**Flat vacuum suction cup for robot grippers**

**Who and why**
- Our online shop sells gripper spares to small packaging and moulding plants.
- Their robots pick flat or gently curved, airtight goods, some frozen and some hot from a mould.
- Items are posted singly. Returns come from pieces lost in the bag and from units that don't fit on arrival.

**What it must do**
- Lift 1 kg on a level face at -60 kPa, with a safety factor of two.
- At -90 kPa, bear 25 N straight pull and 10 N sideways on clean, dry goods.
- Nothing may come apart at 1.5 times the straight pull.
- Sink no more than 2 mm on flat work at any vacuum down to -90 kPa, without drawing thin sheet up into the cup.
- Seal on cylinders down to 40 mm radius.
- Leave no dark marks on pale goods.
- Keep grains of 0.3 mm and larger out of the customer's vacuum line.

**Fit and size**
- Screws into a 1/8-27 NPT female port to ASME B1.20.1, with sealant, at 4 N m.
- Customers have 1/2 inch and 13 mm open spanners.
- At most 30 mm across, in use as well as at rest.
- At most 24 mm high overall, thread included.
- At most 6 g, because grippers carry many of them.

**Environment**
- -40 to 200 °C.

**Service and delivery**
- The part that wears must come off and go on by hand, with the port's sealed joint left alone.
- Arrives as one assembled unit with nothing loose.

**Business**
- 20,000 a year.
- Shop price about €18; cost to make and assemble no more than €5.

**Design reasoning**

**How much area, and how it stops**

One kilogram with a factor of two is 19.6 N. At 60 kPa that needs 19.6 / 0.06 = 327 mm², a circle of 20.4 mm. The brief allows 30 mm across, but a flattening lip spreads, so I can't use all of it at rest. I take a 27 mm lip, which touches the work on a 26.4 mm circle. That encloses 547 mm², or 32.8 N at -60 kPa. The sealing band carries part of the load uncertainly, so I also count only the area inside it.

The 2 mm limit on sinking decides the inside. A plain hollow cup has nothing to stop it until its roof or the metal in its neck reaches the work, and thin sheet is drawn up into the hollow. A continuous ring inside would stop it, but would also seal on the work and shut the vacuum off from the area outside. So I use eight separate cleats, 2 mm wide, between circles of 10 and 20 mm. Their level soles stand 1.5 mm above the lip, and the channels between them carry the vacuum outward. A plain band 3.2 mm wide is left outside them to seal.

The cone's underside rises at 25 degrees and its outside at about 37, so the wall thins steadily toward the lip and bends most easily there. The cone is hinge and return spring in one. If its underside keeps its slant length as it sinks 1.8 mm, the lip grows to about 28.2 mm at room temperature. Heat adds to that, and at 200 °C little of the 30 mm limit is left.

**Rubber for a freezer and a hot mould**

Nitrile fails well below 200 °C, and its usual black filler marks pale goods. Common fluorocarbon rubber stands the heat but is stiff at -40 °C. Clear silicone of 50 Shore A covers both ends and has no pigment to leave behind. At 20,000 a year a heated steel mould pays. The bore opens both ways from its narrowest point, so the inside draws out along the axis; only the groove outside the neck needs two slides.

**Holding soft rubber on metal, yet letting a hand remove it**

Bonding the silicone to the metal would be strong, but a worn lip would then scrap the whole unit and break the sealed thread. I stretch the neck over a barbed spigot instead.

The neck's bore is 8.6 mm on a 9.4 mm spigot, and that 0.8 mm of stretch is the air seal. Silicone grows about 0.03% per degree, so from 20 to 200 °C the bore opens by 8.6 × 0.0003 × 180 = 0.46 mm, while the spigot gains 0.04 mm. A 9 mm spigot would have no stretch left there. This one keeps 0.8 - 0.46 + 0.04 = 0.38 mm, and still 0.1 mm with the widest bore and the thinnest spigot allowed. Below the spigot, a rib of 7.4 mm bore closes on a 7.7 mm waist, behind a 9.5 mm barb. With the cup's top against the collar, the rib has 0.3 mm of room above the barb's shoulder, so it can spring back.

A barb alone isn't enough, because a pull would widen the neck and let the rib climb over. A stiff ring of 12 mm bore therefore sits in a groove round the neck, just above the rib. It leaves (12 - 9.5) / 2 = 1.25 mm round the barb. Going on, the barb bends the rib down into the open hollow. Coming off, it drags the rib up into the ring, where it jams. I estimate 30 N wet or 45 N dry to push the cup home, 5 N of it because the spigot is thicker than 9 mm, and 50 N wet or 55 N dry to pull it off straight, where I don't count that extra grip. Both are still to be tested. By hand the cup is peeled off sideways.

The ring has to pass over the bead that keeps it in place. The bead's section is 107 mm² and the ring's opening 113 mm², so the rubber can squeeze through. Acetal would melt at the top temperature; PPSU softens only near 220 °C, and moulding is the cheap way to make this ring in quantity. Its bore edges are rounded to 0.5 mm so that they can't cut the silicone, and its outside is drafted both ways from the middle, so it fits either way up.

**One fitting, from port to barb**

The fitting holds about 1.38 cm³ of metal. In brass that is 11.7 g, nearly twice the limit for the whole product. In aluminium 6061-T6 it is 3.7 g. It is turned from bar in two chuckings, then milled, tumbled and anodised black.

The collar is 15 mm across and 5 mm high, with flats 12.6 mm apart that take either spanner. The taper thread runs 6.6 mm, seven full turns. It is cut 0.02 mm small on the pitch diameter, because the anodising grows it back.

The filter goes in the thread's end. A loose disc in the rubber would be lost at a cup change, and a retaining ring would need a groove in a wall that is already thin. So the mesh lies in a 6.8 mm seat, which leaves 0.9 mm of wall under the thread roots. If that section carried all 4 N m, torsion would be 4000 × 4.3 / 329 = 52 MPa. At the 0.4 mm deep recess for the filter rim's flange, only 0.4 mm of wall is left and the same sum gives 92 MPa. The alloy yields in shear near 160 MPa. The taper's squeeze comes on top, so I want this tried on first pieces.

The mesh is a bought stainless disc with 0.16 mm openings between 0.1 mm wires. Its clear 6 mm circle is 38% open, or 10.7 mm². The 4.2 mm air bore gives 13.9 mm², so a wider bore would gain little. A fully blocked mesh is pulled with 0.09 × 28.3 = 2.5 N. A stainless rim, 0.02 to 0.05 mm tight in the seat, clamps it. The rim is turned from 8 x 1 mm tube, whose 6 mm bore needs no work.

**Putting it together**

The mesh drops into the fitting's threaded end and the rim is pressed down on it until its foot clamps the mesh. Separately, the ring is pushed over the wetted bead. The ringed cup then goes straight onto the spigot until the bead stops on the collar. There are no screws and no glue. Air leaves through the thread, so the unit needs no hose or cable of its own. Valve and blow-off belong to the gripper.

**Against the brief**

- 1 kg at -60 kPa, factor two: to be tested. The need is 19.6 N; the cleats' 20 mm circle alone gives 18.8 N and the whole lip 32.8 N.
- 25 N pull at -90 kPa: to be tested. The area is enough, since the 20 mm circle alone gives 28.3 N, but the grip of the neck on the barb is only estimated.
- 10 N sideways: to be tested. It rests on friction, and wet or oily goods will slip sooner.
- Nothing apart at 37.5 N: to be tested, against an estimated 50 N.
- Sinking under 2 mm: to be tested. The soles land at 1.5 mm, and I expect -90 kPa to squeeze them 0.3 mm more. The metal then stays 1 mm off flat work. Keeping thin sheet out of the cup is not met yet, and is to be tested too: the soles hold it back, but inside their 10 mm circle it can still bulge up. Soft soles must reach in below the barb to hold it there too; their shape, and how the cup is then moulded and pushed on, have to be worked out.
- 40 mm radius: to be tested. The work falls away 2.2 mm at the lip, more than the stroke, so the lip must wrap. I expect that to take a push of about 15 N. On 22 mm the fall is 4.4 mm, and a push of 10 N still leaves a gap; the pump must draw it shut.
- No dark marks: met, with unpigmented silicone. Silicone traces can spoil later painting.
- Grains of 0.3 mm: met. Openings 0.25 mm square would stop round grains, but they are 0.35 mm from corner to corner, so flat flakes could slip through. With 0.16 mm openings, even one woven a quarter too wide is only 0.16 × 1.25 × 1.41 = 0.28 mm across the corners. The 0.1 mm wire keeps the cloth 38% open, but it will clog sooner than a coarser one. The mesh is pressed in for good, so it is cleaned in place by blowing back.
- Spanners: met, as flats 12.6 mm apart enter jaws of 12.7 and 13 mm. Port: to be tested with a thread gauge, since 6.6 mm of thread is 0.1 mm short of the standard's effective length. Each turn of a taper thread is 0.94 mm, so several cups on one plate won't sit at exactly the same height.
- 4 N m: to be tested, for the thin recess.
- Width: not shown when hot. It is 27 mm at rest and about 28.2 mm drawn down, but at 200 °C that grows to 28.2 × (1 + 0.0003 × 180) = 29.7 mm, before moulding tolerance. It must be measured hot, and the lip made smaller if it passes 30 mm. Height: met, 21.3 mm against 24 mm. Mass: met, about 5.3 g against 6 g.
- -40 to 200 °C: to be tested at the hot end. The neck keeps 0.38 mm of its 0.8 mm stretch there, or 0.1 mm at the worst sizes, but silicone held stretched in long heat takes a set and grips less. If the set uses up what stretch is left, the neck can leak and drop a hot load; the bore must then be moulded narrower and the push worked out again. PPSU is near its softening point, and long heat weakens the T6 temper.
- Change by hand: to be tested. The fitting stays in its port, but the push of 30 to 45 N is an estimate, and a very dry cup needs wetting.
- Arrives assembled: met. The pack must keep pressure off the lip.
- €5: not costed; it needs quotes for 20,000 a year before release. The moulded cup and ring, the tube-stock rim, the bought mesh and the glue-free assembly serve it.

If vacuum fails, the load drops, so the gripper needs a check valve upstream.

The model that follows doesn't yet have the soles in the middle. They hold up its release, because thin sheet can still be drawn up into the cup.

design.py (build123d, millimetres) builds the pieces and their assembly, and ends with product, the parts list, where each made piece names the folder of its shop programs. Its other words: bodies: what moves as one, the first standing still; joins: how the copies of a body hold; joints: a tree, each at 0 in the pose drawn; holds_by: the pair that keeps a setting, or hand, or load; order: each copy with the way it comes from, and how far; show: about six seconds of the product at work; flexes: a piece that bends as the hinge; part_of: the larger machine; yearly: how many are made in a year; spec: the ratings, loads, sizes and flows of such a product; tools: tool points with their payload; tolerances: datums, sizes and fits that matter, by piece.

FILE: design.py
"""Flat suction cup with cleats: clear silicone, on a 1/8 NPT male fitting with a mesh filter."""

from math import atan, degrees, radians, tan

from build123d import *


# Cup, with heights from the free lip. It is drawn as moulded; on the spigot its bore is stretched 0.8 mm wider
LIP_D = 27
LIP_EDGE = 0.3
SEAL_D = LIP_D - 2 * LIP_EDGE
CUP_H = 9
CONE_H = 5
CONE_TOP_D = 14.4
CONE_TOP_R = 0.5
BEAD_D = 14.5
BEAD_R = 0.2
STROKE = 1.5  # the cleats' level soles stand this high and land on flat work; -90 kPa squeezes them 0.3 mm more
ROOF_H = 3.3

# Cleats under the cone
CLEATS = 8
CLEAT_W = 2
CLEAT_OUTER_D = 20
CLEAT_INNER_D = 10
ROOF_D = SEAL_D - (SEAL_D - CLEAT_OUTER_D) * ROOF_H / STROKE

# The neck's bore, with an inner rib below the ring. Going in, the barb bends the rib down into the hollow, where it is free;
# a pull drags it up into the ring, where it jams
NECK_BORE = 8.6  # stretched on the spigot, which is the seal; the bead's section, 107 mm2, passes the ring's 113
NECK_LEAD = 0.5  # takes the barb's whole diameter
RIB_BORE = 7.4
RIB_Z = 4.2  # its underside
RIB_LAND = 0.6
RIB_RAMP = 1.2  # leads the barb in at 27 degrees
RIB_R = 0.2
POCKET_D = 9.7  # clears the barb

# Neck ring
RING_D = 14
RING_H = 2
RING_BORE = 12  # leaves 1.25 mm round the barb: the neck's wall squeezes through, but not with the rib folded onto it
RING_R = 0.5  # leads the bead in, and can't cut the silicone
RING_DRAFT = 0.5  # both ways from the middle, so the ring fits either way up

# Fitting, with heights from the collar's underside
COLLAR_D = 15
COLLAR_H = 5
COLLAR_CHAMFER = 1
FLATS = 12.6  # for a 1/2 inch spanner to ASME B107, or a 13 mm one to ISO 691
STUB_L = 7.3
STUB_R = 0.3
TIP_CHAMFER = 0.6
PORT_Z = COLLAR_H + STUB_L
TOP_Z = CUP_H + PORT_Z
BORE_D = 4.2
EDGE = 0.2  # broken edges at the barb and in the bore
ANODISE = 0.01  # half of it grows outward; all sizes are those before the coat

# Mounting thread: 1/8-27 NPT male to ASME B1.20.1, flush with the L1 ring gauge once it is anodised.
# It is hand-tight at 4.1 mm, and is made up with sealant to 4 N m
NPT_PITCH = 25.4 / 27
NPT_TAPER = 1 / 16
NPT_ANGLE = 60
NPT_PIPE_D = 10.29
NPT_E0 = 9.233
NPT_PITCH_D = NPT_E0 - 4 * ANODISE / 2
NPT_FLAT = 0.09
THREAD_L = 6.6
FLANK = tan(radians(NPT_ANGLE / 2))
THREAD_DEPTH = (NPT_PITCH / 2 - NPT_FLAT) / FLANK
TIP_MAJOR_D = NPT_PITCH_D + THREAD_DEPTH
TIP_MINOR_D = NPT_PITCH_D - THREAD_DEPTH
TAPER_L = (NPT_PIPE_D - TIP_MAJOR_D) / NPT_TAPER

# Spigot, waist and barb, inside the cup's neck. A straight push of about 30 N wet or 45 N dry snaps the cup home,
# and it holds about 50 N wet or 55 N dry: twice the rated pull
SPIGOT_D = 9.4  # keeps the neck stretched at 200 C, where the silicone's growth opens the bore by 0.46 mm
SPIGOT_L = 2.5
WAIST_D = 7.7
WAIST_RAMP = 1.1
SNAP_ROOM = 0.3  # under the rib when the bead meets the collar, so that the rib springs back behind the barb
SHOULDER_L = CUP_H - RIB_Z + SNAP_ROOM
BARB_D = 9.5
BARB_L = 1.1  # its end stays 1 mm off flat work at -90 kPa
BARB_LAND = 0.4
BARB_TIP_D = 8.1
BARB_SLOPE = (BARB_D - BARB_TIP_D) / 2 / (BARB_L - BARB_LAND)

# Filter rim and its seat, with depths from the thread's end. The rim is pressed down until its foot clamps the mesh on the seat's floor
RIM_D = 7.6
RIM_BORE = 6
RIM_GAP = 0.05
RIM_FLANGE = 0.3  # a 45 degree cone runs from it to the body
RIM_LEAD_L = 0.3
RIM_LEAD = 0.1
BODY_PRESS = 0.04  # 0.02 to 0.05 tight in the anodised seat; the rim's thin wall gives, and the thread keeps its size
SEAT_D = 6.8  # no wider than the bore of 1/8 schedule 40 pipe to ASME B36.10, so the thread keeps that pipe's wall
RECESS_DEPTH = 0.4  # clears the flange; the countersink under it leads mesh and rim in
MESH_DEPTH = 2
DRILL_POINT = 118  # the cone under the mesh, which lets the air use all of it
BODY_D = SEAT_D + BODY_PRESS
RECESS_D = RIM_D + 2 * RIM_GAP
BODY_TOP = RIM_FLANGE + (RIM_D - BODY_D) / 2
SEAT_TOP = RECESS_DEPTH + (RECESS_D - SEAT_D) / 2

# Filter mesh: plain-weave wire cloth to ISO 9044, 38% open
MESH_D = 6.6
MESH_OPENING = 0.16  # 0.23 mm from corner to corner, so that flat flakes of 0.3 mm stay out too
MESH_WIRE = 0.1
MESH_T = 2 * MESH_WIRE
SEAT_DEPTH = MESH_DEPTH + MESH_T

FITTING_TURN = 194
CUP_TURN = 20
RING_TURN = 90


def corners(sketch, *places):
    """The corners of a half section at the given (radius, height) places."""
    return [sketch.vertices().sort_by_distance((r, h, 0))[0] for r, h in places]


def on_taper(tip_d, depth):
    """A diameter of the thread at a depth from its small end."""
    return tip_d + depth * NPT_TAPER


def on_drill_point(d):
    """Depth at which the cone under the mesh has a diameter."""
    return SEAT_DEPTH + (RIM_BORE - d) / 2 / tan(radians(DRILL_POINT / 2))


def make_cup():
    groove_top = CONE_H + RING_H
    rib_top = RIB_Z + RIB_LAND
    with BuildPart() as cup:
        # Cleats: round-nosed wedges with level soles, which fade into the cone and leave the sealing band plain
        with BuildSketch():
            with PolarLocations((CLEAT_INNER_D + LIP_D) / 4, CLEATS):
                SlotOverall((LIP_D - CLEAT_INNER_D) / 2, CLEAT_W)
        extrude(amount=CONE_H)
        with BuildSketch(Plane.XZ):
            Polygon((CLEAT_OUTER_D / 2, STROKE), (CONE_TOP_D / 2, RIB_Z), (POCKET_D / 2, RIB_Z), (POCKET_D / 2, STROKE), align=None)
        revolve(axis=Axis.Z, mode=Mode.INTERSECT)
        # Lip, cone, ring groove and bead, and the neck's bore with its rib and the pocket for the barb
        with BuildSketch(Plane.XZ) as section:
            Polygon((SEAL_D / 2, 0), (LIP_D / 2, LIP_EDGE), (CONE_TOP_D / 2, CONE_H), (RING_BORE / 2, CONE_H),
                    (RING_BORE / 2, groove_top), (BEAD_D / 2, groove_top), (BEAD_D / 2, CUP_H), (NECK_BORE / 2, CUP_H),
                    (NECK_BORE / 2, rib_top + RIB_RAMP), (RIB_BORE / 2, rib_top), (RIB_BORE / 2, RIB_Z),
                    (POCKET_D / 2, RIB_Z), (POCKET_D / 2, ROOF_H), (ROOF_D / 2, ROOF_H), align=None)
            fillet(corners(section, (CONE_TOP_D / 2, CONE_H)), CONE_TOP_R)
            fillet(corners(section, (RING_BORE / 2, CONE_H), (RING_BORE / 2, groove_top)), RING_R)
            fillet(corners(section, (BEAD_D / 2, groove_top), (BEAD_D / 2, CUP_H)), BEAD_R)
            fillet(corners(section, (RIB_BORE / 2, RIB_Z), (POCKET_D / 2, RIB_Z)), RIB_R)
            chamfer(corners(section, (NECK_BORE / 2, CUP_H)), NECK_LEAD)
        revolve(axis=Axis.Z)
    return cup.part


def make_neck_ring():
    edge = (RING_D - RING_H * tan(radians(RING_DRAFT))) / 2
    with BuildPart() as ring:
        with BuildSketch(Plane.XZ) as section:
            Polygon((RING_BORE / 2, 0), (edge, 0), (RING_D / 2, RING_H / 2), (edge, RING_H), (RING_BORE / 2, RING_H), align=None)
            fillet(corners(section, (RING_BORE / 2, 0), (RING_BORE / 2, RING_H)), RING_R)
        revolve(axis=Axis.Z)
    return ring.part


def make_fitting():
    barb_end = -SHOULDER_L - BARB_L
    with BuildPart() as fitting:
        # Barb, waist, spigot, collar and tapered stub; inside, the filter's seat and the air bore
        with BuildSketch(Plane.XZ) as section:
            Polygon((BORE_D / 2, barb_end), (BARB_TIP_D / 2, barb_end), (BARB_D / 2, -SHOULDER_L - BARB_LAND),
                    (BARB_D / 2, -SHOULDER_L), (WAIST_D / 2, -SHOULDER_L), (WAIST_D / 2, -SPIGOT_L - WAIST_RAMP),
                    (SPIGOT_D / 2, -SPIGOT_L), (SPIGOT_D / 2, 0), (COLLAR_D / 2, 0),
                    (COLLAR_D / 2, COLLAR_H - COLLAR_CHAMFER), (COLLAR_D / 2 - COLLAR_CHAMFER, COLLAR_H),
                    (NPT_PIPE_D / 2, COLLAR_H), (NPT_PIPE_D / 2, PORT_Z - TAPER_L),
                    (on_taper(TIP_MAJOR_D, TIP_CHAMFER) / 2, PORT_Z - TIP_CHAMFER),
                    (TIP_MAJOR_D / 2 - TIP_CHAMFER, PORT_Z), (RECESS_D / 2, PORT_Z),
                    (RECESS_D / 2, PORT_Z - RECESS_DEPTH), (SEAT_D / 2, PORT_Z - SEAT_TOP), (SEAT_D / 2, PORT_Z - SEAT_DEPTH),
                    (RIM_BORE / 2, PORT_Z - SEAT_DEPTH), (BORE_D / 2, PORT_Z - on_drill_point(BORE_D)), align=None)
            fillet(corners(section, (NPT_PIPE_D / 2, COLLAR_H)), STUB_R)
            fillet(corners(section, (BARB_D / 2, -SHOULDER_L), (BARB_D / 2, -SHOULDER_L - BARB_LAND)), EDGE)
            chamfer(corners(section, (BORE_D / 2, barb_end)), EDGE)
        revolve(axis=Axis.Z)
        # Spanner flats
        with BuildSketch():
            with GridLocations(FLATS + COLLAR_D, 0, 2, 1):
                Rectangle(COLLAR_D, COLLAR_D)
        extrude(amount=COLLAR_H, mode=Mode.SUBTRACT)
        # Right-hand thread, turn by turn from its run-out up the taper
        depth = THREAD_DEPTH + NPT_FLAT / 2
        mouth = NPT_FLAT / 2 + depth * FLANK
        for turn in range(int(THREAD_L / NPT_PITCH) + 1):
            z = PORT_Z - THREAD_L + turn * NPT_PITCH
            root = on_taper(TIP_MINOR_D, PORT_Z - z) / 2
            with BuildLine() as helix:
                Helix(NPT_PITCH, NPT_PITCH, root, center=(0, 0, z), cone_angle=-degrees(atan(NPT_TAPER / 2)))
            with BuildSketch(Plane.XZ):
                Polygon((root, z - NPT_FLAT / 2), (root + depth, z - mouth), (root + depth, z + mouth), (root, z + NPT_FLAT / 2), align=None)
            sweep(path=helix.line, is_frenet=True, mode=Mode.SUBTRACT)
    return fitting.part


def make_filter_rim():
    with BuildPart() as rim:
        with BuildSketch(Plane.XZ):
            Polygon((RIM_BORE / 2, 0), (RIM_BORE / 2, -MESH_DEPTH), (BODY_D / 2 - RIM_LEAD, -MESH_DEPTH), (BODY_D / 2, RIM_LEAD_L - MESH_DEPTH),
                    (BODY_D / 2, -BODY_TOP), (RIM_D / 2, -RIM_FLANGE), (RIM_D / 2, 0), align=None)
        revolve(axis=Axis.Z)
    return rim.part


def make_filter_mesh():
    """A bought disc of wire cloth; the weave is drawn as a flat grid"""
    pitch = MESH_OPENING + MESH_WIRE
    wires = int(MESH_D / pitch)
    with BuildPart() as mesh:
        with BuildSketch():
            Circle(MESH_D / 2)
            with Locations([p for p in GridLocations(pitch, pitch, wires, wires).locations if p.position.length < MESH_D / 2 - MESH_OPENING]):
                Rectangle(MESH_OPENING, MESH_OPENING, mode=Mode.SUBTRACT)
        extrude(amount=-MESH_T)
    return mesh.part


if __name__ == "__main__":
    assembly = Compound(children=[
        Location((0, 0, 0), (0, 0, CUP_TURN)) * make_cup(),  # Cup-1
        Location((0, 0, CONE_H), (0, 0, RING_TURN)) * make_neck_ring(),  # Neck ring-1
        Location((0, 0, CUP_H), (0, 0, FITTING_TURN)) * make_fitting(),  # Fitting-1
        Location((0, 0, TOP_Z)) * make_filter_rim(),  # Filter rim-1
        Location((0, 0, TOP_Z - MESH_DEPTH)) * make_filter_mesh(),  # Filter mesh-1
    ])

UP, DOWN = [0, 0, 1], [0, 0, -1]

product = {
    "name": "Flat vacuum suction cup silicone, 1/8 NPT male with mesh filter",
    "yearly": 20000,
    "part_of": "robot vacuum gripper",
    "pieces": {
        "Cup": {"folder": "cup", "material": "silicone", "finish": "#dcdce4 clear"},
        "Neck ring": {"folder": "neck_ring", "material": "PPSU", "finish": "#1766c2 plastic"},
        # The tapered thread is listed by the pipe's outside diameter
        "Fitting": {"folder": "fitting", "material": "aluminium 6061-T6", "finish": "black anodised",
                    "threads": [{"male": True, "d": NPT_PIPE_D, "pitch": NPT_PITCH, "from": [0, 0, PORT_Z], "to": [0, 0, PORT_Z - THREAD_L]}]},
        "Filter rim": {"folder": "filter_rim", "material": "stainless steel 304", "finish": "stainless steel"},
        "Filter mesh": {"bought": f"woven wire mesh disc {MESH_D} mm, opening {MESH_OPENING}, wire {MESH_WIRE}", "material": "stainless steel 316",
                        "finish": "stainless steel", "grams": 0.02},
    },
    # The lip stays on the work; vacuum flattens the cone and draws the neck down until the cleats land.
    "bodies": {"lip": ["Cup-1"], "neck": ["Fitting-1", "Neck ring-1", "Filter rim-1", "Filter mesh-1"]},
    "joints": [{"name": "stroke", "type": "slide", "on": "lip", "moves": "neck", "at": [0, 0, STROKE], "axis": UP,
                "range": [-STROKE, 0], "flexes": "Cup-1", "holds_by": "load"}],
    # The ring doesn't flex: the cup's soft bead passes through it and springs out above it
    "joins": [["Cup-1", "Fitting-1", "snap"], ["Neck ring-1", "Cup-1", "snap"], ["Filter rim-1", "Fitting-1", "press"]],
    "order": [
        {"put": ["Fitting-1"]},
        {"put": ["Filter mesh-1"], "from": UP, "travel": 4},
        {"put": ["Filter rim-1"], "from": UP, "travel": 4},
        # The wetted cup stands on a peg in its pocket. The jaws that hold the ring close to a 30 degree funnel under it, which gathers
        # the bead in; they push with about 45 N until the bead springs out, and open
        {"group": "ringed cup", "steps": [{"put": ["Cup-1"]}, {"put": ["Neck ring-1"], "from": UP, "travel": 6}]},
        # Pushed straight on by its cleats, with a flat pad or a thumb, until the bead stops on the collar
        {"put": ["@ringed cup"], "from": DOWN, "travel": 8},
    ],
    "show": [{"move": {"stroke": -STROKE / 3}, "seconds": 0.8}, {"move": {"stroke": -STROKE}, "seconds": 0.6},
             {"move": {"stroke": -STROKE}, "seconds": 1}, {"move": {"stroke": 0}, "seconds": 0.6}] * 2,
    "tools": [{"on": "Cup-1", "at": [0, 0, 0], "payload_kg": 1}],
    "tolerances": {
        "Fitting": {"general": "ISO 2768-mK", "datums": [[(SPIGOT_D + FLATS) / 4, 0, 0], [SEAT_D / 2, 0, PORT_Z - MESH_DEPTH]],
                    "features": [{"at": [SEAT_D / 2, 0, PORT_Z - MESH_DEPTH], "size": "H7"},
                                 {"at": [(RIM_BORE + SEAT_D) / 4, 0, PORT_Z - SEAT_DEPTH], "place": 0.05},
                                 {"at": [(RECESS_D + TIP_MAJOR_D) / 4 - TIP_CHAMFER / 2, 0, PORT_Z], "place": 0.05},
                                 {"at": [RECESS_D / 2, 0, PORT_Z - RECESS_DEPTH / 2], "size": "H10"},
                                 {"at": [SPIGOT_D / 2, 0, -SPIGOT_L / 2], "size": "h10", "ra": 1.6},
                                 {"at": [WAIST_D / 2, 0, -(SPIGOT_L + WAIST_RAMP + SHOULDER_L) / 2], "size": "js11"},
                                 {"at": [BARB_D / 2, 0, -SHOULDER_L - (EDGE + BARB_LAND) / 2], "size": "js10"},
                                 {"at": [(WAIST_D + BARB_D) / 4, 0, -SHOULDER_L], "place": 0.05},
                                 {"at": [FLATS / 2, 0, COLLAR_H / 2], "place": 0.05},
                                 {"at": [-FLATS / 2, 0, COLLAR_H / 2], "place": 0.05}]},
        "Filter rim": {"general": "ISO 2768-mK", "datums": [[(RIM_BORE + RIM_D) / 4, 0, 0], [BODY_D / 2, 0, -(BODY_TOP + MESH_DEPTH) / 2]],
                       "features": [{"at": [BODY_D / 2, 0, -(BODY_TOP + MESH_DEPTH) / 2], "size": "h7"},
                                    {"at": [RIM_D / 2, 0, -RIM_FLANGE / 2], "size": "h10"},
                                    {"at": [(RIM_BORE + BODY_D) / 4, 0, -MESH_DEPTH], "place": 0.05}]},
        "Cup": {"general": "ISO 3302-1 M2", "datums": [[(RING_BORE + NECK_BORE) / 4, 0, CUP_H], [NECK_BORE / 2, 0, CONE_H + RING_H]],
                "features": [{"at": [NECK_BORE / 2, 0, CONE_H + RING_H], "size": [-0.1, 0.2]},
                             {"at": [RIB_BORE / 2, 0, RIB_Z + (RIB_R + RIB_LAND) / 2], "size": [-0.1, 0.2]}]},
    },
    "spec": {
        "size": [LIP_D, LIP_D, 21],
        "grams": 5,
        "mates": [["Fitting-1", "1/8 NPT"]],
        "celsius": [-40, 200],
        "loads": [{"on": "Cup-1", "newtons": 25, "way": DOWN}, {"on": "Cup-1", "newtons": 10, "way": [1, 0, 0]}],
        "flows": [{"of": "air", "bar": -0.9, "in": [0, 0, ROOF_H], "out": [0, 0, TOP_Z - MESH_DEPTH / 2]}],
    },
}
